Schools and hobby shops want a small solar powered toy car kit for children aged eight and over. A child puts it together at a desk, takes it outside and sees it drive off when the sun reaches it. Shade should stop it. There is nothing to charge or switch, and it need not steer. Pupils should be able to watch the drive turning, because that is part of the lesson.

The child has no tools, liquid glue or soldering iron. Work that needs them is done before packing. The car runs on smooth classroom floors and paved yards, is left in hot sun, gets leaned on and falls off tables.

The maker is an educational toy firm. It has plastics moulding, toolmaking, press and wire work, woodwork, printing, soldering benches and hand packing. It buys motors, electronics, fasteners, sheet and foam from trade suppliers.

| Item | Target or limit |
|---|---|
| Yearly volume | 100,000 kits |
| Size, assembled | at most 75 x 75 x 30 mm |
| Mass | at most 30 g |
| Solar supply in full sun | 1 V, 0.11 W |
| Speed, level smooth floor, full sun | at least 0.25 m/s |
| Slope it can start on, full sun | 4% |
| Hand leaning on the middle of the solar panel | 50 N, no damage |
| Temperature | -20 to 60 °C |
| Assembly by the child | by hand, no tools |
| Toy safety | EN 71-1, including a fall of 850 mm onto a hard floor |

The designer's answer:

**What the sun has to push**

At the 30 g limit the car weighs 0.294 N. I estimate rolling and bearing drag at 3% of that, 8.8 mN. A 4% slope adds 11.8 mN, so the tyres must pull 20.6 mN from rest. The other hard cases are the 50 N hand, the fall, and heat that loosens plastic fits.

**1. Two cells in series**

A silicon cell gives about 0.5 V under load, so 1 V takes two. Each is 11.2 x 31.4 mm, together 7.0 cm². Full sun brings about 100 mW/cm², so 0.11 W asks for 16% efficiency, which ordinary crystalline cells reach. I buy them potted in clear epoxy on a 29 x 35.6 mm board, with 50 mm leads attached. There is no battery or switch, so shade stops the car.

**2. One open gear pair**

The motor is a bought 10 x 8 x 15 mm brushed type with precious-metal brushes. At the panel's current I estimate 0.075 mN m at start.

- Direct drive on a 24 mm wheel gives 0.075 / 12 mm = 6.3 mN. The car would not start even on the level.
- A 10-tooth pinion with a 36-tooth gear, at 84% mesh efficiency, gives 0.227 mN m, or 18.9 mN. That misses the slope at 30 g.
- An 8-tooth pinion with a 38-tooth gear has a ratio of 4.75. It gives 0.075 x 4.75 x 0.84 = 0.30 mN m, or 25 mN.

I take the last. At 0.25 m/s the axle turns at 199 rpm and the motor at 945 rpm.

**3. The gear runs outside the plate**

The car is a flat plate with the panel on top, the motor below and an axle at each end. The axles lie 4.2 mm under the plate's top face. A 20 mm gear under the panel would rise 5.8 mm above that face and cut through the panel. Between the plate's edge and a rear wheel it needs no slot, and the pupils can see it. It clears the floor by 2.0 mm. Whether that spares the teeth on a paved yard has to be tried; more clearance would take larger wheels or a smaller gear.

A motor on top of the plate would need a raised panel on posts, which would then carry the hand. Below, it fits between the axles, which are 40 mm apart.

**4. Teeth that tolerate loose bearings**

The gears are module 0.5, 20 degrees, in acetal, which runs dry. The axle has play in its bearings, so the teeth are deep (1.3 mm) and the centres are 11.65 mm, 0.2 mm over the theoretical distance. Tips clear roots by 0.25 mm. The usable line of contact is 1.94 mm against a base pitch of 1.476 mm, a contact ratio of 1.31.

**5. Axle bearings from a straight-pull mould**

Cross holes would need slides in the tool, and slots open below would drop the axle when the car is lifted. So each lug is shaped from two directions. A steel pin through a 2.8 mm window in the plate forms a stirrup under the axle. Blades from below form saddles over it on both sides of the window. The saddles are 2.15 mm across and carry the car; the stirrup is 2.2 mm and keeps the axle in.

**6. Steel axles for the hand load**

The panel's middle lies 8.2 mm behind the car's middle, so the rear axle takes 50 x 28.2 / 40 = 35 N, or 17.6 N per wheel. From the tyre's middle to the lug's middle is 13.7 mm: 241 N mm on a 2 mm rod, or 307 MPa. Soft steel would be near yield; hard-drawn C45 wire is not.

The plate is 2 mm ABS. Ribs 3.2 mm deep run along both sides and between the rear lugs.

**7. Push fits for a child's hand**

A smooth interference bore would grip all round the axle. Instead each 2.1 mm bore has three ribs, 0.2 mm wide, standing in to 1.91 mm. They touch about a tenth of the circumference and crush as they go on.

The axle's length is the assembly gauge. Each wheel pushes its collar or the gear inward until the axle bottoms in the hub. That leaves 0.3 mm at each side of the plate.

**8. A motor that snaps in**

Screws would need a tool. Two spring jaws press the motor's flat against the plate's underside, so it cannot turn and the gear centres are set. Each jaw stays bent by 0.12 mm. Two cheeks and a low wall locate it lengthwise with about 0.14 mm at each end.

**9. Soft tyres**

Pulling 25 mN with about half of 26 g on the driven wheels needs a friction coefficient of 0.2. Hard plastic on a smooth floor may not give that reliably, so the hubs carry TPE tyres.

**Making the pieces at 100,000 kits a year**

- Plate: ABS, injection moulded, parted at its top face, with draft on everything that hangs down.
- Hubs (PP), collars (HDPE), gear and pinion (acetal): injection moulded, with lead-ins at the bores.
- Tyres: TPE, moulded with two slides for the tread and stripped off the core.
- Axles: 2 mm wire, cut, pointed, tumbled and nickel plated.
- Tape pad: double-sided foam, cut on a steel-rule die.
- Bought: motor, and panel with leads.

**Leads**

The two leads pass through an 11 x 9 mm opening under the panel to the motor's tags. Epoxy under the board grips their insulation, so a pull misses the solder on the board. No lead crosses a moving joint.

**Putting it together**

Before packing:
1. Press the pinion flush with the shaft's end, backing the shaft's tail.
2. Solder the leads to the motor and stretch the tyres onto the hubs.

The child then:
1. Sticks the pad on the plate, leaving its upper liner on.
2. Passes the wired motor down through the opening, pinion first, and presses it up between the jaws.
3. Peels the liner and sticks the panel on.
4. Starts the gear on an axle, presses a wheel on behind it and slides the axle through the rear lugs.
5. Starts a collar on the far end and presses on the second wheel.
6. Does the same at the front with two collars.

The motor can be pulled out by hand with wheels and panel in place.

**Check against the brief**

| Target | Verdict |
|---|---|
| 100,000 a year | Not shown yet: the pieces are moulded, wire-formed, die-cut or bought, but mould cavities, cycle times and bench hours have to be worked out |
| 75 x 75 x 30 mm | Met: 64 long, 24 high, 65.8 wide (66.4 with the axles shifted opposite ways) |
| 30 g | Met by estimate: 26 g |
| 1 V, 0.11 W | Met by the panel's rating, 1 V at 110 mA |
| 0.25 m/s | To be tested; I expect 0.3 m/s or more |
| 4% slope | To be tested: 25 mN of pull against 18 mN at 26 g, with drag estimated |
| 50 N hand | To be tested: axle 307 MPa; plate estimated at 22 MPa against about 28 MPa for ABS at 60 °C; stress in the brittle cells still to be worked out |
| -20 to 60 °C | To be tested: at 60 °C the loosest collar keeps an estimated 0.01 mm of grip, before creep; I have yet to work out creep in the ribs and the bent jaws |
| No tools | To be tested with children; see below |
| EN 71-1, 850 mm fall | Open: to be tested once the jaws hold more; see below |

**Weak spots**

- Pressing wheel and gear on together takes an estimated 89 N, a push with the palm against the table. A looser grip would risk slipping in hot sun. If children can't manage it, the ribs must be narrower and their grip worked out afresh.
- A flat fall on all four wheels asks about as much as the jaws hold. The motor may shift, and a thumb seats it again. The jaws and their lips must be redrawn to hold with a margin.
- With all play and moulding errors added, the gear centres may open to 11.89 mm, where the contact ratio is only 1.01. The first plates must be measured and, if the centres come out wide, the mould trimmed to bring them back to 11.65 mm.
- The panel's front 11 mm overhangs its pad, so a hand there loads it worse than one in the middle. The pad needs arms beside the opening to support it.
- At both ends of the car the two wheels are fast on one axle, so the car resists turning.

design.py (build123d, millimetres) builds the pieces and their assembly, and ends with product, the parts list, where each made piece names the folder of its shop programs. Its other words: bodies: what moves as one, the first standing still; joins: how the copies of a body hold; joints: a tree, each at 0 in the pose drawn; couples: gears, screws, belts and cables; rolls: how it runs on the floor; cables: drawn only; order: each copy with the way it comes from, and how far; show: about six seconds of the product at work; along: threaded on before the wire is fixed; yearly: how many are made in a year; spec: the ratings, loads, sizes and flows of such a product; drives: what moves each axis; tolerances: datums, sizes and fits that matter, by piece.

FILE: design.py
"""Solar toy car: a two-cell panel feeds a small motor, which turns the rear axle through one spur pair."""
import math

from build123d import *


# Layout; the geared rear end lies toward +y
WHEELBASE = 40
AXLE_DROP = 4.2  # under the plate's top face
SIDE_PLAY = 0.6  # of each axle, in all, once both its ends bottom in the wheels
DRAFT = 1
SHUT_OFF = 4  # degrees, where the mould's steel shuts on steel
LEAD_IN = 0.3

# Chassis plate
PLATE_W, PLATE_L, PLATE_T, PLATE_R = 35, 59, 2, 6
HOLE_D, HOLE_PITCH, HOLE_ROWS = 2.3, 5.8, 49.4
WINDOW, WINDOW_SPAN = 2.8, 28
RECESS, RECESS_DEPTH = 5.8, 0.2
LUG_BELOW, LUG_R = 2.5, 2.2
SADDLE_BORE, STIRRUP_BORE = 2.15, 2.2  # the saddles carry and locate an axle, the stirrup keeps it in
HATCH_W, HATCH_L, HATCH_R, HATCH_Y = 11, 9, 3, -4  # lets the wired motor through, pinion first
FRAME_W, FRAME_L, FRAME_H, WALL_T = 34, 36, 3.2, 1.4  # ribs along both sides and between the rear lugs; the right one passes over the motor's shaft
JAW_W, JAW_T, JAW_H, JAW_GAP, JAW_X = 12.5, 1.6, 7.5, 0.25, 7.8  # two spring jaws hold the motor without play, and so set the mesh
LIP_W, LIP_GRIP, LIP_LAND = 7, 20, 0.3  # a lip bears so many degrees below the motor's axis
LIP_PRELOAD = 0.12  # how far the seated can bends each jaw
CHEEK_SPAN, STOP_L, STOP_H = 6.2, 7, 2.2  # two cheeks stop the can's face, a low wall its end cap
CRADLE_PLAY, CRADLE_LEAD_IN = 0.1, 0.8  # at each end of the can
ROOT_R = 0.4

# Axle, 2 mm kit shaft, and what is pressed on it
AXLE_D, AXLE_L, AXLE_BAND = 2, 60, 0.03  # the drawn wire may be so much under size
# A press bore clears its shaft and grips it by three small ribs, so that a child can push it on
PRESS_BORE, PRESS_GRIP, BORE_BAND = AXLE_D + 0.1, AXLE_D - 0.09, 0.035  # the grip lies between the ribs; its band is plus or minus
GRIP_RIBS, GRIP_RIB_W = 3, 0.2  # the ribs crush, so their width sets the force
RIB_START = LEAD_IN + 0.1  # from a bore's mouth to where its ribs stand at full height
HUB_GRIP = 5  # length of a hub's ribs
COLLAR_D, COLLAR_L = 5.8, 3.5

# Spur pair
MODULE, PRESSURE_ANGLE = 0.5, 20
GEAR_TEETH, GEAR_D, GEAR_W, GEAR_HUB_D, GEAR_HUB_L = 38, 20, 2, 5.6, 2.1
GEAR_RIM_D, GEAR_WEB = 15, COLLAR_L - GEAR_HUB_L  # hub and web are as long as a collar
PINION_TEETH, PINION_D, PINION_W = 8, 5.4, 4.5
GEAR_SHIFT, PINION_SHIFT, TOOTH_DEPTH = -0.6, 0.5, 2.6 * MODULE  # deep, slim teeth that bear the axle's play
MESH_PLAY = 0.2  # on the centre distance

# Wheel
TYRE_D, TYRE_W, SHOULDER_R = 24, 9.8, 1.4
TYRE_WALL, TYRE_STRETCH = 2, 0.5
GROOVES, GROOVE_W, TREAD_DEPTH = (0.4, 2.7), 0.35, 0.4  # grooves from the tyre's middle, on both sides
SIPES, SIPE_L, SIPE_SLANT, SIPE_LAND = 32, 1.1, 45, 0.3
NOTCHES, NOTCH_FROM, NOTCH_W, NOTCH_SLOPE = 38, 3.2, 1.2, 15
RIM_D, RIM_T = 17, 0.9
BOSS_D, BOSS_OUT = 5.4, 1.8
BEAD_H = 0.6
WEB_T, WEB_DISH = 1.2, 1.3
SPOKES, SPOKE_W, SPOKE_R = 6, 1.8, 0.6
RIB_T, RIB_H = 0.9, 2.8  # behind each spoke
CAP_D, CAP_H, CAP_RING = 6, 0.7, 1.4

# Motor, size M20 with a 1 mm shaft
MOTOR_D, MOTOR_FLATS, MOTOR_L = 10, 8, 15
MOTOR_BOSS_D, MOTOR_BOSS_L, END_BOSS_D = 4, 1, 3
END_CAP_L, END_CAP_STEP = 2, 0.1
SHAFT_D, SHAFT_OUT, SHAFT_PLAY, END_PLAY = 1, 7.5, 0.04, 0.1
SHAFT_TAIL = 0.3  # stands out of the rear bush, to be backed while the pinion is pressed on
ARMATURE_D, ARMATURE_L, COMMUTATOR_D, AIR_GAP = 6.4, 9, 2, 0.2
TAG_W, TAG_T, TAG_L, TAG_SPAN, TAG_HOLE = 1.4, 0.2, 2, 6.4, 0.6
PINION_BORE, PINION_GRIP, PINION_RIB_W = SHAFT_D + 0.08, SHAFT_D - 0.07, 0.12  # ribbed like the other press bores

# Panel, bought potted and with its leads
PANEL_W, PANEL_L, PANEL_Y = 29, 35.6, 8.2
BOARD_T, RESIN_T = 1, 1.7
RESIN_SLOPE, RESIN_EDGE = 3, 0.3
CELL_W, CELL_L, CELL_GAP, CELL_Y = 11.2, 31.4, 1.2, 0.4
CELL_T, GRID_T = 0.2, 0.05
FINGERS, FINGER_W = 6, 0.15
RIBBON_W, RIBBON_BACK = 1.3, CELL_W / 2  # a ribbon starts in the middle of its bus bar
RIBBON_T, RIBBON_BEND, RIBBON_R, RIBBON_FOOT = 0.1, 35, 0.1, 0.5
TAPE_W, TAPE_L, TAPE_T, TAPE_R, TAPE_Y = 25, 20, 1, 1, 11.5
LEAD_D, LEAD_LOOP, LEAD_CROSS = 0.8, -15, 1.2  # 30 AWG; x to which both loop out, and how far one dips under the other
PAD_X, PAD_SPAN = -2, 4  # the leads' solder pads
RELIEF_X, RELIEF_L, RELIEF_W, RELIEF_T, RELIEF_R = -1.5, 4.6, 6.6, 1.4, 1  # epoxy over pads and insulation

# Places that follow from the sizes
AXLE_Y, AXLE_Z = WHEELBASE / 2, TYRE_D / 2
DECK_Z = AXLE_Z + AXLE_DROP
COLLAR_X = (PLATE_W + SIDE_PLAY) / 2
GEAR_X = COLLAR_X + GEAR_HUB_L
WHEEL_X = COLLAR_X + COLLAR_L + BOSS_OUT + TYRE_W / 2
RATIO = GEAR_TEETH / PINION_TEETH
CENTRES = MODULE * ((GEAR_TEETH + PINION_TEETH) / 2 + GEAR_SHIFT + PINION_SHIFT) + MESH_PLAY
MOTOR_DROP = PLATE_T + MOTOR_FLATS / 2
MESH_ANGLE = math.degrees(math.asin((MOTOR_DROP - AXLE_DROP) / CENTRES))
MOTOR_X = FRAME_W / 2 - WALL_T - CRADLE_PLAY - MOTOR_BOSS_L
MOTOR_Y = AXLE_Y - CENTRES * math.cos(math.radians(MESH_ANGLE))
MOTOR_Z = DECK_Z - MOTOR_DROP
CHEEK_X, STOP_X = MOTOR_X + CRADLE_PLAY, MOTOR_X - MOTOR_L - CRADLE_PLAY
BOARD_Z = DECK_Z + TAPE_T
CELL_XS = (-(CELL_W + CELL_GAP) / 2, (CELL_W + CELL_GAP) / 2)
RIBBON_Y = CELL_Y - (CELL_L - RIBBON_W) / 2
RIBBON_RUN, RIBBON_STEP = CELL_W - RIBBON_BACK, CELL_T + GRID_T
PAD_YS = (HATCH_Y + PAD_SPAN / 2, HATCH_Y - PAD_SPAN / 2)  # plus, minus
ON_FACE = (Align.CENTER, Align.CENTER, Align.MIN)


def tan(degrees):
    return math.tan(math.radians(degrees))


def polar(radius, degrees):
    return Vector(radius, 0).rotate(Axis.Z, degrees)


def open_bore(d, reach, lean):
    """Half a bore across x whose flanks lean apart over reach: upward if that is positive, else downward."""
    way = math.copysign(1, reach)
    foot = polar(d / 2, -way * lean)
    mouth = foot.X + abs(reach - foot.Y) * tan(lean)
    with BuildSketch(Plane.YZ) as bore:
        with BuildLine():
            Polyline((-foot.X, foot.Y), (-mouth, reach), (mouth, reach), (foot.X, foot.Y))
            ThreePointArc((foot.X, foot.Y), (0, -way * d / 2), (-foot.X, foot.Y))
        make_face()
    return bore.sketch


def wedge(width):
    """A prism under the plate's top face that narrows across x at the shut-off angle."""
    depth = MOTOR_DROP + MOTOR_D
    with BuildPart() as prism:
        with BuildSketch(Plane.XZ):
            Trapezoid(width, depth, 90 - SHUT_OFF, rotation=180, align=(Align.CENTER, Align.MIN))
        extrude(amount=MOTOR_D, both=True)
    return prism.part


def window_core():
    """The room that a pin leaves through a window, down to the stirrup under the axle."""
    with BuildPart() as core:
        extrude(Pos(0, 0, -AXLE_DROP) * open_bore(STIRRUP_BORE, AXLE_DROP, SHUT_OFF), amount=WINDOW, both=True)
        add(wedge(WINDOW), mode=Mode.INTERSECT)
    return core.part


def saddle_cores():
    """The rooms that two blades leave from below, up to the saddles on the axle on both sides of a window."""
    with BuildPart() as cores:
        extrude(Pos(0, 0, -AXLE_DROP) * open_bore(SADDLE_BORE, -AXLE_DROP, SHUT_OFF), amount=RECESS, both=True)
        add(wedge(WINDOW), mode=Mode.SUBTRACT)
    return cores.part


def lip_line():
    """Where a lip leaves its jaw, and its crest; x is measured from the motor's axis, y from the plate's top face."""
    touch = polar(MOTOR_D / 2 - LIP_PRELOAD, -LIP_GRIP) + (0, -MOTOR_DROP)
    up = polar(1, 90 - LIP_GRIP)
    return touch + up * ((MOTOR_D / 2 + JAW_GAP - touch.X) / up.X), touch - up * LIP_LAND


def along_lip(*corners):
    """A section drawn out along a lip, whose ends lean in at the shut-off angle."""
    with BuildPart() as prism:
        with BuildSketch(Plane.YZ):
            Polygon(*corners, align=None)
        extrude(amount=LIP_W, both=True)
        add(wedge(LIP_W), mode=Mode.INTERSECT)
    return prism.part


def lip():
    """A jaw's lip as moulded, with its lead-in down to the jaw's tip."""
    heel, crest = lip_line()
    back, tip = heel.X + JAW_T / 2, -PLATE_T - JAW_H
    return along_lip(heel, crest, (heel.X + JAW_GAP, tip), (back, tip), (back, heel.Y))


def lip_core():
    """The room that a blade leaves through the plate, down to a lip; its round ends spare the plate a notch."""
    heel, crest = lip_line()
    inner, outer = crest.X + crest.Y * tan(SHUT_OFF), heel.X - heel.Y * tan(DRAFT)
    with BuildPart() as core:
        with BuildSketch():
            with Locations((0, (inner + outer) / 2)):
                SlotOverall(LIP_W + outer - inner, outer - inner)
        extrude(amount=-PLATE_T - ROOT_R, taper=DRAFT)
        add(along_lip((outer, 0), (inner, 0), crest, heel))
    return core.part


def jaw_places():
    return [Location((JAW_X, MOTOR_Y), turn) for turn in (0, 180)]


def window_places():
    return [Pos(x * WINDOW_SPAN / 2, y * AXLE_Y) for x in (-1, 1) for y in (-1, 1)]


def recesses():
    """The shallow squares round the windows."""
    with BuildPart() as squares:
        with BuildSketch():
            with Locations(window_places()):
                Rectangle(RECESS, RECESS)
        extrude(amount=-RECESS_DEPTH)
    return squares.part


def hanging(outline, depth, end_r=0):
    """An outline on the plate's top face, drawn down with draft; end_r rounds its lower edges along x."""
    with BuildPart() as block:
        extrude(outline, amount=-depth)
        draft(block.faces() - block.faces().filter_by(Plane.XY), Plane.XY, -DRAFT)
        if end_r:
            fillet(block.edges().filter_by(Axis.X).group_by(Axis.Z)[0], end_r)
    return block.part


def end_stop(width, height):
    """A wall from x = 0 on, with a lead-in on the side that the motor's end meets."""
    with BuildSketch() as outline:
        Rectangle(WALL_T, width, align=(Align.MIN, Align.CENTER))
    with BuildPart() as stop:
        add(hanging(outline.sketch, PLATE_T + height))
        chamfer(stop.edges().group_by(Axis.Z)[0].sort_by(Axis.X)[0], CRADLE_LEAD_IN)
    return stop.part


def make_chassis_plate():
    """Origin in the middle of the top face. Lugs, ribs and cradle come from a mould without slides."""
    lug_w = (PLATE_W - WINDOW_SPAN + RECESS) / 2
    with BuildSketch() as deck:
        RectangleRounded(PLATE_W, PLATE_L, PLATE_R)
        with GridLocations(HOLE_PITCH, HOLE_ROWS, 3, 2):
            Circle(HOLE_D / 2, mode=Mode.SUBTRACT)
        with Locations((0, HATCH_Y)):
            RectangleRounded(HATCH_W, HATCH_L, HATCH_R, mode=Mode.SUBTRACT)
    with BuildSketch() as lug:
        Rectangle(lug_w, RECESS)
    with BuildSketch() as frame:
        Rectangle(FRAME_W, FRAME_L)
        with Locations((0, -WALL_T)):
            Rectangle(FRAME_W - 2 * WALL_T, FRAME_L, mode=Mode.SUBTRACT)
    with BuildSketch() as jaw:
        with Locations((0, MOTOR_D / 2 + JAW_GAP - MOTOR_DROP * tan(DRAFT))):
            SlotOverall(JAW_W, JAW_T, align=(Align.CENTER, Align.MIN))
    with BuildPart() as plate:
        add(hanging(deck.sketch, PLATE_T))
        underside = lambda: plate.faces().filter_by(Plane.XY).filter_by(lambda f: abs(f.center().Z + PLATE_T) < 0.01)
        rims = underside().wires()
        # Axle lugs, flush with the plate's edges, and the ribs between them
        with GridLocations(PLATE_W - lug_w, WHEELBASE, 2, 2):
            add(hanging(lug.sketch, AXLE_DROP + LUG_BELOW, LUG_R))
        add(hanging(frame.sketch, PLATE_T + FRAME_H))
        # Cradle: the motor is pressed straight into it from below, with its pinion on
        with Locations([(CHEEK_X, MOTOR_Y + way * CHEEK_SPAN / 2) for way in (-1, 1)]):
            add(end_stop(WALL_T, FRAME_H))
        add(Location((STOP_X, MOTOR_Y), 180) * end_stop(STOP_L, STOP_H))
        with Locations(jaw_places()):
            add(hanging(jaw.sketch, PLATE_T + JAW_H))
        inside = lambda e: abs(e.center().X) < (FRAME_W - WALL_T) / 2 or abs(e.center().Y) > AXLE_Y
        fillet(underside().edges().filter_by(lambda e: inside(e) and all(rim.distance_to(e.center()) > 0.01 for rim in rims)), ROOT_R)
        with Locations(jaw_places()):
            add(lip())
            add(lip_core(), mode=Mode.SUBTRACT)
        # Axle bearings
        with Locations(window_places()):
            add(window_core(), mode=Mode.SUBTRACT)
            add(saddle_cores(), mode=Mode.SUBTRACT)
        add(recesses(), mode=Mode.SUBTRACT)
    return plate.part


def make_axle():
    with BuildPart() as axle:
        Cylinder(AXLE_D / 2, AXLE_L)
        chamfer(axle.edges().filter_by(GeomType.CIRCLE), LEAD_IN)
    return axle.part


def ribbed_bore(bore=PRESS_BORE, grip=PRESS_GRIP, rib_w=GRIP_RIB_W):
    """The section of a press bore: three narrow ribs stand in to the diameter grip."""
    with BuildSketch() as section:
        Circle(bore / 2)
        with PolarLocations(0, GRIP_RIBS):
            Rectangle(bore, rib_w, align=(Align.MIN, Align.CENTER), mode=Mode.SUBTRACT)
        Circle(grip / 2)
    return section.sketch


def press_hole(length, bore=PRESS_BORE, grip=PRESS_GRIP, rib_w=GRIP_RIB_W):
    """A ribbed hole from z = 0 up, with a lead-in at each end that runs on over the ribs."""
    with BuildPart() as hole:
        extrude(ribbed_bore(bore, grip, rib_w), amount=length)
        with Locations(Plane.XY, Plane((0, 0, length), z_dir=(0, 0, -1))):
            Cone(bore / 2 + LEAD_IN, bore / 2 + LEAD_IN - RIB_START, RIB_START, align=ON_FACE)
    return hole.part


def make_collar():
    with BuildPart() as collar:
        Cylinder(COLLAR_D / 2, COLLAR_L, align=ON_FACE)
        add(press_hole(COLLAR_L), mode=Mode.SUBTRACT)
    return collar.part


def gear_outline(teeth, shift, tip_d):
    """Involute teeth with round roots; one tooth points along +x."""
    pitch = MODULE * teeth / 2
    base = pitch * math.cos(math.radians(PRESSURE_ANGLE))
    tip, root = tip_d / 2, tip_d / 2 - TOOTH_DEPTH
    start = max(base, root + 0.3 * MODULE)
    involute = lambda r: math.sqrt((r / base) ** 2 - 1) - math.acos(base / r)
    half = lambda r: math.degrees((math.pi / 2 + 2 * shift * tan(PRESSURE_ANGLE)) / teeth + involute(pitch) - involute(r))
    radii = [start + (tip - start) * (k / 4) ** 1.5 for k in range(5)]
    step = 360 / teeth
    with BuildSketch() as outline:
        with BuildLine():
            for at in (k * step for k in range(teeth)):
                Spline([polar(r, at - half(r)) for r in radii])
                ThreePointArc(polar(tip, at - half(tip)), polar(tip, at), polar(tip, at + half(tip)))
                Spline([polar(r, at + half(r)) for r in radii])
                ThreePointArc(polar(start, at + half(start)), polar(root, at + step / 2), polar(start, at + step - half(start)))
        make_face()
    return outline.sketch


def make_axle_gear():
    """Teeth from z = 0 up; the hub below runs against the lug in place of a fourth collar, and the wheel's boss bears on the web."""
    with BuildPart() as gear:
        extrude(gear_outline(GEAR_TEETH, GEAR_SHIFT, GEAR_D), amount=GEAR_W)
        with Locations((0, 0, -GEAR_HUB_L)):
            Cone(GEAR_HUB_D / 2 - GEAR_HUB_L * tan(DRAFT), GEAR_HUB_D / 2, GEAR_HUB_L, align=ON_FACE)
        fillet(gear.edges(Select.LAST).filter_by(GeomType.CIRCLE).group_by(Axis.Z)[-1], ROOT_R)
        with BuildSketch(Plane.XY.offset(GEAR_W)):
            Circle(GEAR_RIM_D / 2)
        extrude(amount=GEAR_WEB - GEAR_W, mode=Mode.SUBTRACT)
        fillet(gear.edges(Select.LAST).filter_by(GeomType.CIRCLE).group_by(Axis.Z)[0], ROOT_R)
        with Locations((0, 0, -GEAR_HUB_L)):
            add(press_hole(GEAR_HUB_L + GEAR_WEB), mode=Mode.SUBTRACT)
    return gear.part


def make_pinion():
    with BuildPart() as pinion:
        extrude(gear_outline(PINION_TEETH, PINION_SHIFT, PINION_D), amount=PINION_W)
        add(press_hole(PINION_W, PINION_BORE, PINION_GRIP, PINION_RIB_W), mode=Mode.SUBTRACT)
    return pinion.part


def make_wheel_hub():
    """Origin in the tyre's middle plane, +z outward. The axle bottoms in the boss, whose end then has set the collar or gear."""
    side, rim, boss = TYRE_W / 2, RIM_D / 2, BOSS_D / 2
    bead = side - TYRE_WALL
    face = side - WEB_DISH
    back = face - WEB_T
    lean = (back + side) * tan(DRAFT)
    cap, lip = CAP_D / 2, rim - RIM_T
    with BuildPart() as hub:
        with BuildSketch(Plane.XZ) as section:
            Polygon((0, -side - BOSS_OUT), (boss, -side - BOSS_OUT), (boss + lean, back), (lip - lean, back), (lip, -side),
                    (rim, -side), (rim, -bead), (rim + BEAD_H, -bead), (rim + BEAD_H + bead * tan(DRAFT), 0), (rim + BEAD_H, bead), (rim, bead),
                    (rim, side), (lip, side), (lip - lean, face), (cap, face), (cap - lean, face + CAP_H),
                    (cap - CAP_RING, face + CAP_H), (cap - CAP_RING - lean, face - LEAD_IN), (0, face - LEAD_IN), align=None)
            fillet(section.vertices().filter_by(lambda v: abs(v.Y - back) < 0.01 or abs(v.Y - face) < 0.01), ROOT_R)
            fillet(section.vertices().filter_by(lambda v: abs(v.Y - face + LEAD_IN) < 0.01 and v.X > 0), ROOT_R)
            chamfer(section.vertices().filter_by(lambda v: abs(v.X - rim - BEAD_H) < 0.01 or abs(v.X - lip) < 0.01), LEAD_IN)
        revolve(axis=Axis.Z)
        # Openings between the spokes
        with BuildSketch(Plane.XY.offset(face)) as openings:
            Circle(lip - 2 * ROOT_R)
            Circle(cap + 2 * ROOT_R, mode=Mode.SUBTRACT)
            with PolarLocations(0, SPOKES):
                Rectangle(rim, SPOKE_W, align=(Align.MIN, Align.CENTER), mode=Mode.SUBTRACT)
            fillet(openings.vertices(), SPOKE_R)
        extrude(amount=-WEB_T, mode=Mode.SUBTRACT)
        with BuildSketch(Plane.XY.offset(face)):
            with PolarLocations((boss + lip) / 2, SPOKES):
                Rectangle(lip - boss + RIM_T, RIB_T)
        extrude(amount=-WEB_T - RIB_H)
        # Bore: a chamfer, a plain guide, then the ribs down to its floor
        floor, mouth, guide = AXLE_L / 2 - WHEEL_X, -side - BOSS_OUT, PRESS_BORE / 2
        with BuildSketch(Plane.XZ):
            Polygon((0, mouth), (guide + LEAD_IN, mouth), (guide, mouth + LEAD_IN), (guide, floor - HUB_GRIP), (0, floor - HUB_GRIP + guide), align=None)
        revolve(axis=Axis.Z, mode=Mode.SUBTRACT)
        extrude(Pos(0, 0, floor) * ribbed_bore(), amount=-HUB_GRIP, mode=Mode.SUBTRACT)
    return hub.part


def tread_plane(degrees, z):
    """A plane on the floor of the tread, facing outward, with x round the tyre and y along its axis."""
    return Plane(polar(TYRE_D / 2 - TREAD_DEPTH, degrees) + (0, 0, z), x_dir=polar(1, degrees + 90), z_dir=polar(1, degrees))


def make_tyre():
    """A U-section shell, with its bore as moulded, before it is stretched on. Each half of the tread mirrors the other, about the mould's split at y = 0."""
    outer, bore = TYRE_D / 2, (RIM_D - TYRE_STRETCH) / 2
    band, sipe_w = sum(GROOVES) / 2, GROOVES[1] - GROOVES[0] - GROOVE_W - 2 * SIPE_LAND
    skew = sipe_w / 2 * tan(SIPE_SLANT)
    with BuildPart() as tyre:
        with BuildSketch(Plane.XZ) as section:
            with Locations((bore, 0)):
                Rectangle(outer - bore, TYRE_W, align=(Align.MIN, Align.CENTER))
            fillet(section.vertices().group_by(Axis.X)[-1], SHOULDER_R)
            fillet(section.vertices().group_by(Axis.X)[0], LEAD_IN)
            RectangleRounded(TYRE_D - 2 * (TYRE_WALL + TREAD_DEPTH / 2), TYRE_W - 2 * TYRE_WALL, BEAD_H, mode=Mode.SUBTRACT)
            with Locations([(outer, way * z) for z in GROOVES for way in (-1, 1)]):
                SlotOverall(2 * TREAD_DEPTH, GROOVE_W, mode=Mode.SUBTRACT)
        revolve(axis=Axis.Z)
        # Two bands of slanted sipes
        for hand in (-1, 1):
            with BuildSketch(*[tread_plane(hand * (k + 0.5) * 360 / SIPES, z) for k in range(SIPES // 2) for z in (-band, band)]):
                Polygon(*[(x * SIPE_L / 2 + y * hand * skew, y * sipe_w / 2) for x, y in ((-1, -1), (1, -1), (1, 1), (-1, 1))], align=None)
            extrude(amount=2 * TREAD_DEPTH, mode=Mode.SUBTRACT)
        # Scallops in both shoulders
        for way in (-1, 1):
            floors = [tread_plane((k + 0.5) * 360 / NOTCHES, way * NOTCH_FROM) for k in range(NOTCHES)]
            with BuildSketch(*[Plane(p.location * Rot(-way * NOTCH_SLOPE, 0, way * 90)) for p in floors]):
                with Locations((TYRE_W / 4, 0)):
                    SlotOverall(TYRE_W / 2, NOTCH_W)
            extrude(amount=SHOULDER_R, mode=Mode.SUBTRACT)
    return tyre.part


def make_motor_can():
    """The motor's fixed part, with magnets, bushes, end cap and tags. Its front face is at z = 0, and the shaft points to +z."""
    with BuildPart() as can:
        for length, step in ((MOTOR_L - END_CAP_L, 0), (MOTOR_L, 2 * END_CAP_STEP)):
            with BuildSketch():
                Circle((MOTOR_D - step) / 2)
                Rectangle(MOTOR_FLATS - step, MOTOR_D, mode=Mode.INTERSECT)
            extrude(amount=-length)
        fillet(can.faces().sort_by(Axis.Z)[-1].edges(), ROOT_R)
        Cylinder(MOTOR_BOSS_D / 2, MOTOR_BOSS_L, align=ON_FACE)
        fillet(can.faces().sort_by(Axis.Z)[-1].edges(), ROOT_R)
        with Locations((0, 0, -MOTOR_L)):
            Cylinder(END_BOSS_D / 2, MOTOR_BOSS_L)
        # Solder tags
        with BuildSketch(*[Plane.XZ.offset(way * TAG_SPAN / 2) for way in (-1, 1)]):
            with Locations((0, -MOTOR_L - TAG_L / 2)):
                Rectangle(TAG_W, TAG_L)
            with Locations((0, TAG_W / 2 - MOTOR_L - TAG_L)):
                Circle(TAG_HOLE / 2, mode=Mode.SUBTRACT)
        extrude(amount=TAG_T / 2, both=True)
        # Room for the rotor
        with Locations((0, 0, END_CAP_L - MOTOR_L)):
            Cylinder(ARMATURE_D / 2 + AIR_GAP, MOTOR_L - END_CAP_L - MOTOR_BOSS_L, align=ON_FACE, mode=Mode.SUBTRACT)
        with Locations((0, 0, MOTOR_BOSS_L)):
            Hole((SHAFT_D + SHAFT_PLAY) / 2)
    return can.part


def make_motor_rotor():
    """Shaft, armature, commutator and thrust collar."""
    rear, front = END_CAP_L - MOTOR_L + END_PLAY, -MOTOR_BOSS_L - END_PLAY
    with BuildPart() as rotor:
        for d, start, end in ((SHAFT_D, -MOTOR_L - MOTOR_BOSS_L / 2 - SHAFT_TAIL, SHAFT_OUT), (COMMUTATOR_D, rear, front), (ARMATURE_D, front - ARMATURE_L - 2 * AIR_GAP, front - 2 * AIR_GAP)):
            with Locations((0, 0, start)):
                Cylinder(d / 2, end - start, align=ON_FACE)
    return rotor.part


def make_panel_board():
    with BuildPart() as board:
        Box(PANEL_W, PANEL_L, BOARD_T, align=ON_FACE)
    return board.part


def make_solar_cell():
    """The wafer; its back is the plus pole."""
    with BuildPart() as cell:
        Box(CELL_W, CELL_L, CELL_T, align=ON_FACE)
    return cell.part


def make_cell_contact():
    """The cell's minus pole: silver fingers that collect its current into a bus bar under the ribbon."""
    with BuildPart() as contact:
        with BuildSketch(Plane.XY.offset(CELL_T)):
            with GridLocations(CELL_W / FINGERS, 0, FINGERS, 1):
                Rectangle(FINGER_W, CELL_L)
            with Locations((0, RIBBON_Y - CELL_Y)):
                Rectangle(CELL_W, RIBBON_W)
        extrude(amount=GRID_T)
    return contact.part


def make_ribbon():
    """Lies on the bus bar from x = 0, and steps down to the board past the cell's edge."""
    knee = RIBBON_RUN + RIBBON_R * tan(RIBBON_BEND / 2)
    heel = knee + RIBBON_STEP / tan(RIBBON_BEND)
    lag = RIBBON_T * tan(RIBBON_BEND / 2)
    under = [(0, 0), (knee, 0), (heel, -RIBBON_STEP), (heel + RIBBON_FOOT, -RIBBON_STEP)]
    over = [(x + lag * (k in (1, 2)), z + RIBBON_T) for k, (x, z) in enumerate(under)]
    with BuildPart() as ribbon:
        with BuildSketch(Plane.XZ) as section:
            Polygon(*under, *reversed(over), align=None)
            for corner, radius in ((under[1], RIBBON_R), (over[2], RIBBON_R), (over[1], RIBBON_R + RIBBON_T), (under[2], RIBBON_R + RIBBON_T)):
                fillet(section.vertices().sort_by_distance(corner)[0], radius)
        extrude(amount=RIBBON_W / 2, both=True)
    return ribbon.part


def cell_places():
    return [Pos(x, CELL_Y, BOARD_T) for x in CELL_XS]


def ribbon_places():
    return [Pos(x - CELL_W / 2 + RIBBON_BACK, RIBBON_Y, BOARD_T + RIBBON_STEP) for x in CELL_XS]


def make_resin_cover():
    """Clear epoxy as it sets on the board: flat on top, sloping to each edge, with a crease at each corner."""
    top, edge = BOARD_T + RESIN_T, BOARD_T + RESIN_EDGE
    with BuildPart() as resin:
        for plane, half, mode in ((Plane.XZ, PANEL_W / 2, Mode.ADD), (Plane.YZ, PANEL_L / 2, Mode.INTERSECT)):
            with BuildSketch(plane):
                with BuildLine():
                    Line((RESIN_SLOPE - half, top), (half - RESIN_SLOPE, top))
                    for way in (-1, 1):
                        TangentArc((way * (half - RESIN_SLOPE), top), (way * half, edge), tangent=(way, 0))
                    Polyline((half, edge), (half, BOARD_T), (-half, BOARD_T), (-half, edge))
                make_face()
            extrude(amount=PANEL_L, both=True, mode=mode)
        with Locations(cell_places()):
            add(make_solar_cell(), mode=Mode.SUBTRACT)
            add(make_cell_contact(), mode=Mode.SUBTRACT)
        with Locations(ribbon_places()):
            add(make_ribbon(), mode=Mode.SUBTRACT)
    return resin.part


def make_tape_pad():
    with BuildPart() as pad:
        with BuildSketch():
            RectangleRounded(TAPE_W, TAPE_L, TAPE_R)
        extrude(amount=TAPE_T)
    return pad.part


def make_lead_relief():
    """Epoxy as it sets under the board, where hot-melt would soften in the sun; it grips the leads' insulation, so that a pull misses the solder."""
    with BuildPart() as relief:
        with BuildSketch():
            RectangleRounded(RELIEF_L, RELIEF_W, RELIEF_T)
        extrude(amount=-RELIEF_T)
        fillet(relief.edges().group_by(Axis.Z)[0], RELIEF_R)
        with BuildSketch(Plane.YZ.offset(PAD_X - RELIEF_X - LEAD_D / 2)):
            with GridLocations(PAD_SPAN, 0, 2, 1):
                SlotOverall(2 * LEAD_D, LEAD_D, rotation=90)
        extrude(amount=RELIEF_L, mode=Mode.SUBTRACT)
    return relief.part


def on_axle(x, y, spin=0):
    """A place on an axle, with z pointing outward."""
    return Pos(x, y, AXLE_Z) * Rot(0, math.copysign(90, x), 0) * Rot(0, 0, spin)


def lead(pole, finish):
    """The plus (0) or minus (1) lead: flat from its pad, in a U down through the hatch, and in a loop to its motor tag."""
    pad_y, tag_y = PAD_YS[pole], MOTOR_Y + (0.5 - pole) * TAG_SPAN
    flat_x, flat_z = RELIEF_X + RELIEF_L / 2, BOARD_Z - LEAD_D / 2
    loop_z = MOTOR_Z - pole * LEAD_CROSS
    drop_r, loop_r = (flat_z - loop_z) / 2, (tag_y - pad_y) / 2
    loop_x = LEAD_LOOP + loop_r
    left, right = [-1, 0, 0], [1, 0, 0]
    points = [([PAD_X, pad_y, flat_z], right),
              ([flat_x, pad_y, flat_z], right),
              ([flat_x + drop_r, pad_y, flat_z - drop_r], [0, 0, -1]),
              ([flat_x, pad_y, loop_z], left),
              ([loop_x, pad_y, loop_z], left),
              ([LEAD_LOOP, pad_y + loop_r, loop_z], [0, 1, 0]),
              ([loop_x, tag_y, loop_z], right),
              ([MOTOR_X - MOTOR_L - TAG_L + TAG_W / 2, tag_y, MOTOR_Z], right)]
    return {"d": LEAD_D, "finish": finish, "through": [["chassis", at, way] for at, way in points]}


# Side, end and turn of the wheels: right rear, left rear, right front, left front
WHEELS = [(1, 1, 16), (-1, 1, 90), (1, -1, 90), (-1, -1, -90)]
COLLARS = [(-1, 1), (1, -1), (-1, -1)]

if __name__ == "__main__":
    axle, collar, hub, tyre = make_axle(), make_collar(), make_wheel_hub(), make_tyre()
    cell, contact, ribbon = make_solar_cell(), make_cell_contact(), make_ribbon()
    motor = Pos(MOTOR_X, MOTOR_Y, MOTOR_Z) * Rot(0, 90, 0)
    panel = Pos(0, PANEL_Y, BOARD_Z)
    assembly = Compound(children=[
        Location((0, 0, DECK_Z)) * make_chassis_plate(),  # Chassis plate-1
        *[on_axle(0, y) * axle for y in (AXLE_Y, -AXLE_Y)],  # Axle
        *[on_axle(side * COLLAR_X, end * AXLE_Y) * collar for side, end in COLLARS],  # Collar
        *[on_axle(side * WHEEL_X, end * AXLE_Y, turn) * hub for side, end, turn in WHEELS],  # Wheel hub
        *[on_axle(side * WHEEL_X, end * AXLE_Y, turn) * tyre for side, end, turn in WHEELS],  # Tyre
        on_axle(GEAR_X, AXLE_Y, MESH_ANGLE - 90 + 180 / GEAR_TEETH) * make_axle_gear(),  # Axle gear-1
        motor * Location((0, 0, SHAFT_OUT - PINION_W), MESH_ANGLE + 90) * make_pinion(),  # Pinion-1
        motor * make_motor_can(),  # Motor can-1
        motor * make_motor_rotor(),  # Motor rotor-1
        Location((0, TAPE_Y, DECK_Z)) * make_tape_pad(),  # Tape pad-1
        panel * make_panel_board(),  # Panel board-1
        *[panel * place * cell for place in cell_places()],  # Solar cell
        *[panel * place * contact for place in cell_places()],  # Cell contact
        *[panel * place * ribbon for place in ribbon_places()],  # Ribbon
        panel * make_resin_cover(),  # Resin cover-1
        Location((RELIEF_X, HATCH_Y, BOARD_Z)) * make_lead_relief(),  # Lead relief-1
    ])

MOTOR = "brushed DC solar motor M20, 10 x 8 x 15, 1 V 0.1 W, precious-metal brushes, plain 1 mm shaft, open rear bush"
PANEL = "epoxy-potted mini solar panel 35.6 x 29, two cells, 1 V 110 mA, with 50 mm leads"
UP, DOWN = [0, 0, 1], [0, 0, -1]

product = {
    "name": "Solar toy car kit",
    "yearly": 100000,
    "pieces": {
        "Chassis plate": {"folder": "chassis_plate", "material": "ABS", "finish": "#1c1e21 plastic"},
        "Axle": {"folder": "axle", "material": "steel C45", "finish": "nickel"},  # hard-drawn wire, not quenched
        "Collar": {"folder": "collar", "material": "HDPE", "finish": "#f57a20 plastic"},
        "Wheel hub": {"folder": "wheel_hub", "material": "PP", "finish": "#ece8e4 plastic"},
        "Tyre": {"folder": "tyre", "material": "TPE", "finish": "#2c2e33 rubber"},
        "Axle gear": {"folder": "axle_gear", "material": "acetal (POM)", "finish": "#efeeea plastic"},
        "Pinion": {"folder": "pinion", "material": "acetal (POM)", "finish": "#efeeea plastic"},
        "Motor can": {"bought": MOTOR, "material": "steel", "finish": "zinc steel", "grams": 2.3},
        "Motor rotor": {"bought": MOTOR, "material": "steel", "finish": "steel", "grams": 1.1},
        "Tape pad": {"folder": "tape_pad", "material": "foam", "finish": "#2a2a2a foam"},  # foam tape with acrylic glue on both faces
        # The panel is one bought unit, drawn in its layers because they show through the resin
        "Panel board": {"bought": PANEL, "material": "FR4", "finish": "#060607 plastic"},
        "Solar cell": {"bought": PANEL, "material": "silicon", "finish": "#0f1338 plastic", "grams": 0.16},
        "Cell contact": {"bought": PANEL, "material": "silver", "finish": "silver", "grams": 0.02},
        "Ribbon": {"bought": PANEL, "material": "copper", "finish": "tin"},
        "Resin cover": {"bought": PANEL, "material": "epoxy", "finish": "clear", "grams": 1.6},
        "Lead relief": {"bought": PANEL, "material": "epoxy", "finish": "#e8e4d4 plastic", "grams": 0.04},
    },
    "bodies": {
        "chassis": ["Chassis plate-1"],
        "rear axle": ["Axle-1", "Axle gear-1", "Collar-1", "Wheel hub-1", "Wheel hub-2", "Tyre-1", "Tyre-2"],
        "front axle": ["Axle-2", "Collar-2", "Collar-3", "Wheel hub-3", "Wheel hub-4", "Tyre-3", "Tyre-4"],
        "rotor": ["Motor rotor-1", "Pinion-1"],
    },
    "joins": [
        ["Motor can-1", "Chassis plate-1", "snap"],
        ["Pinion-1", "Motor rotor-1", "press"],
        ["Axle gear-1", "Axle-1", "press"],
        *[[f"Collar-{k}", f"Axle-{a}", "press"] for k, a in ((1, 1), (2, 2), (3, 2))],
        *[[f"Wheel hub-{k}", f"Axle-{(k + 1) // 2}", "press"] for k in (1, 2, 3, 4)],
        *[[f"Tyre-{k}", f"Wheel hub-{k}", "press"] for k in (1, 2, 3, 4)],  # stretched over the bead
        ["Tape pad-1", "Chassis plate-1", "glue"],
        ["Panel board-1", "Tape pad-1", "glue"],
        # Within the bought panel
        *[[f"Solar cell-{k}", "Panel board-1", "solder"] for k in (1, 2)],
        *[[f"Ribbon-{k}", other, "solder"] for k in (1, 2) for other in (f"Cell contact-{k}", "Panel board-1")],
        ["Resin cover-1", "Panel board-1", "glue"],  # the resin bonds itself as it cures
        ["Lead relief-1", "Panel board-1", "glue"],
    ],
    "joints": [
        {"name": "rear axle", "type": "hinge", "on": "chassis", "moves": "rear axle", "at": [0, AXLE_Y, AXLE_Z], "axis": [1, 0, 0]},
        {"name": "front axle", "type": "hinge", "on": "chassis", "moves": "front axle", "at": [0, -AXLE_Y, AXLE_Z], "axis": [1, 0, 0]},
        {"name": "motor shaft", "type": "hinge", "on": "chassis", "moves": "rotor", "at": [MOTOR_X, MOTOR_Y, MOTOR_Z], "axis": [1, 0, 0]},
    ],
    "couples": [{"follows": "motor shaft", "drive": "rear axle", "ratio": -RATIO, "between": ["Pinion-1", "Axle gear-1"]}],
    # The panel's current limits the motor to 0.075 mN m at the start, 0.3 at the axle after the mesh's loss; the torque falls with speed.
    # 2
    "drives": [{"joint": "rear axle", "by": ["Motor can-1", "Motor rotor-1"], "rated": 0.00025, "peak": 0.0003, "speed": 3660}],
    "rolls": {"along": [0, -1, 0], "driven_by": "rear axle",
              "wheels": [["rear axle", "Tyre-1"], ["rear axle", "Tyre-2"], ["front axle", "Tyre-3"], ["front axle", "Tyre-4"]]},
    # One rail: two cells in series, 1 V and 110 mA in full sun. The board links the left cell's ribbon to the right cell's back.
    # Plus: left cell's back, via, pad, red lead, rear motor tag. Minus: front motor tag, black lead, pad, via, right ribbon.
    # The motor is the only load. There is no driver, switch, brake or sensor: shade stops the car.
    "cables": [lead(0, "red plastic"), lead(1, "black plastic")],
    "order": [
        {"put": ["Chassis plate-1"]},
        {"put": ["Tape pad-1"], "from": UP, "travel": 10},
        # The factory presses the pinion on flush, with the shaft's tail on an anvil, and solders the panel's leads to the tags
        {"group": "motor", "steps": [{"put": ["Motor can-1", "Motor rotor-1"]}, {"put": ["Pinion-1"], "from": [1, 0, 0], "travel": 8}]},
        # The wired motor is first passed down through the hatch, while the panel lies beside the plate
        {"put": ["@motor"], "from": DOWN, "travel": 12},
        {"put": ["Panel board-1", "Resin cover-1", "Lead relief-1", *[f"{name}-{k}" for name in ("Solar cell", "Cell contact", "Ribbon") for k in (1, 2)]],
         "from": UP, "travel": 12},
        *[{"group": f"wheel {k}", "steps": [{"put": [f"Wheel hub-{k}"]}, {"put": [f"Tyre-{k}"], "from": [side, 0, 0], "travel": 12}]}
          for k, (side, _, _) in enumerate(WHEELS, 1)],
        # A gear or collar is only started on the axle: its wheel pushes it on until the axle bottoms, which leaves the side play
        *[step for k, inner, collar in ((1, "Axle gear-1", "Collar-1"), (2, "Collar-2", "Collar-3")) for step in (
            {"group": f"axle {k}", "steps": [{"put": [f"Axle-{k}"]}, {"put": [inner], "from": [1, 0, 0], "travel": 15},
                                             {"put": [f"@wheel {2 * k - 1}"], "from": [1, 0, 0], "travel": 12}]},
            {"put": [f"@axle {k}"], "from": [1, 0, 0], "travel": AXLE_L},
            {"put": [collar], "from": [-1, 0, 0], "travel": 15},
            {"put": [f"@wheel {2 * k}"], "from": [-1, 0, 0], "travel": 12})],
    ],
    "show": [{"move": {"rear axle": 180}, "seconds": 2}, {"move": {"rear axle": 900}, "seconds": 4, "steady": True}],
    "tolerances": {
        "Axle": {"features": [{"at": [AXLE_D / 2, 0, 0], "size": [-AXLE_BAND, 0]}]},
        **{name: {"features": [{"at": [d / 2, 0, z], "size": [-BORE_BAND, BORE_BAND]}]} for name, d, z in (
            ("Collar", PRESS_GRIP, COLLAR_L / 2), ("Axle gear", PRESS_GRIP, 0), ("Wheel hub", PRESS_GRIP, 0), ("Pinion", PINION_GRIP, PINION_W / 2))},
    },
    "spec": {"size": [66, 64, 24], "grams": 26, "volts": 1, "watts": 0.11, "use": "toy, outdoor", "celsius": [-20, 60],
             "loads": [{"on": "Resin cover-1", "newtons": 50, "way": DOWN, "at": [0, PANEL_Y, BOARD_Z + BOARD_T + RESIN_T]}]},
}
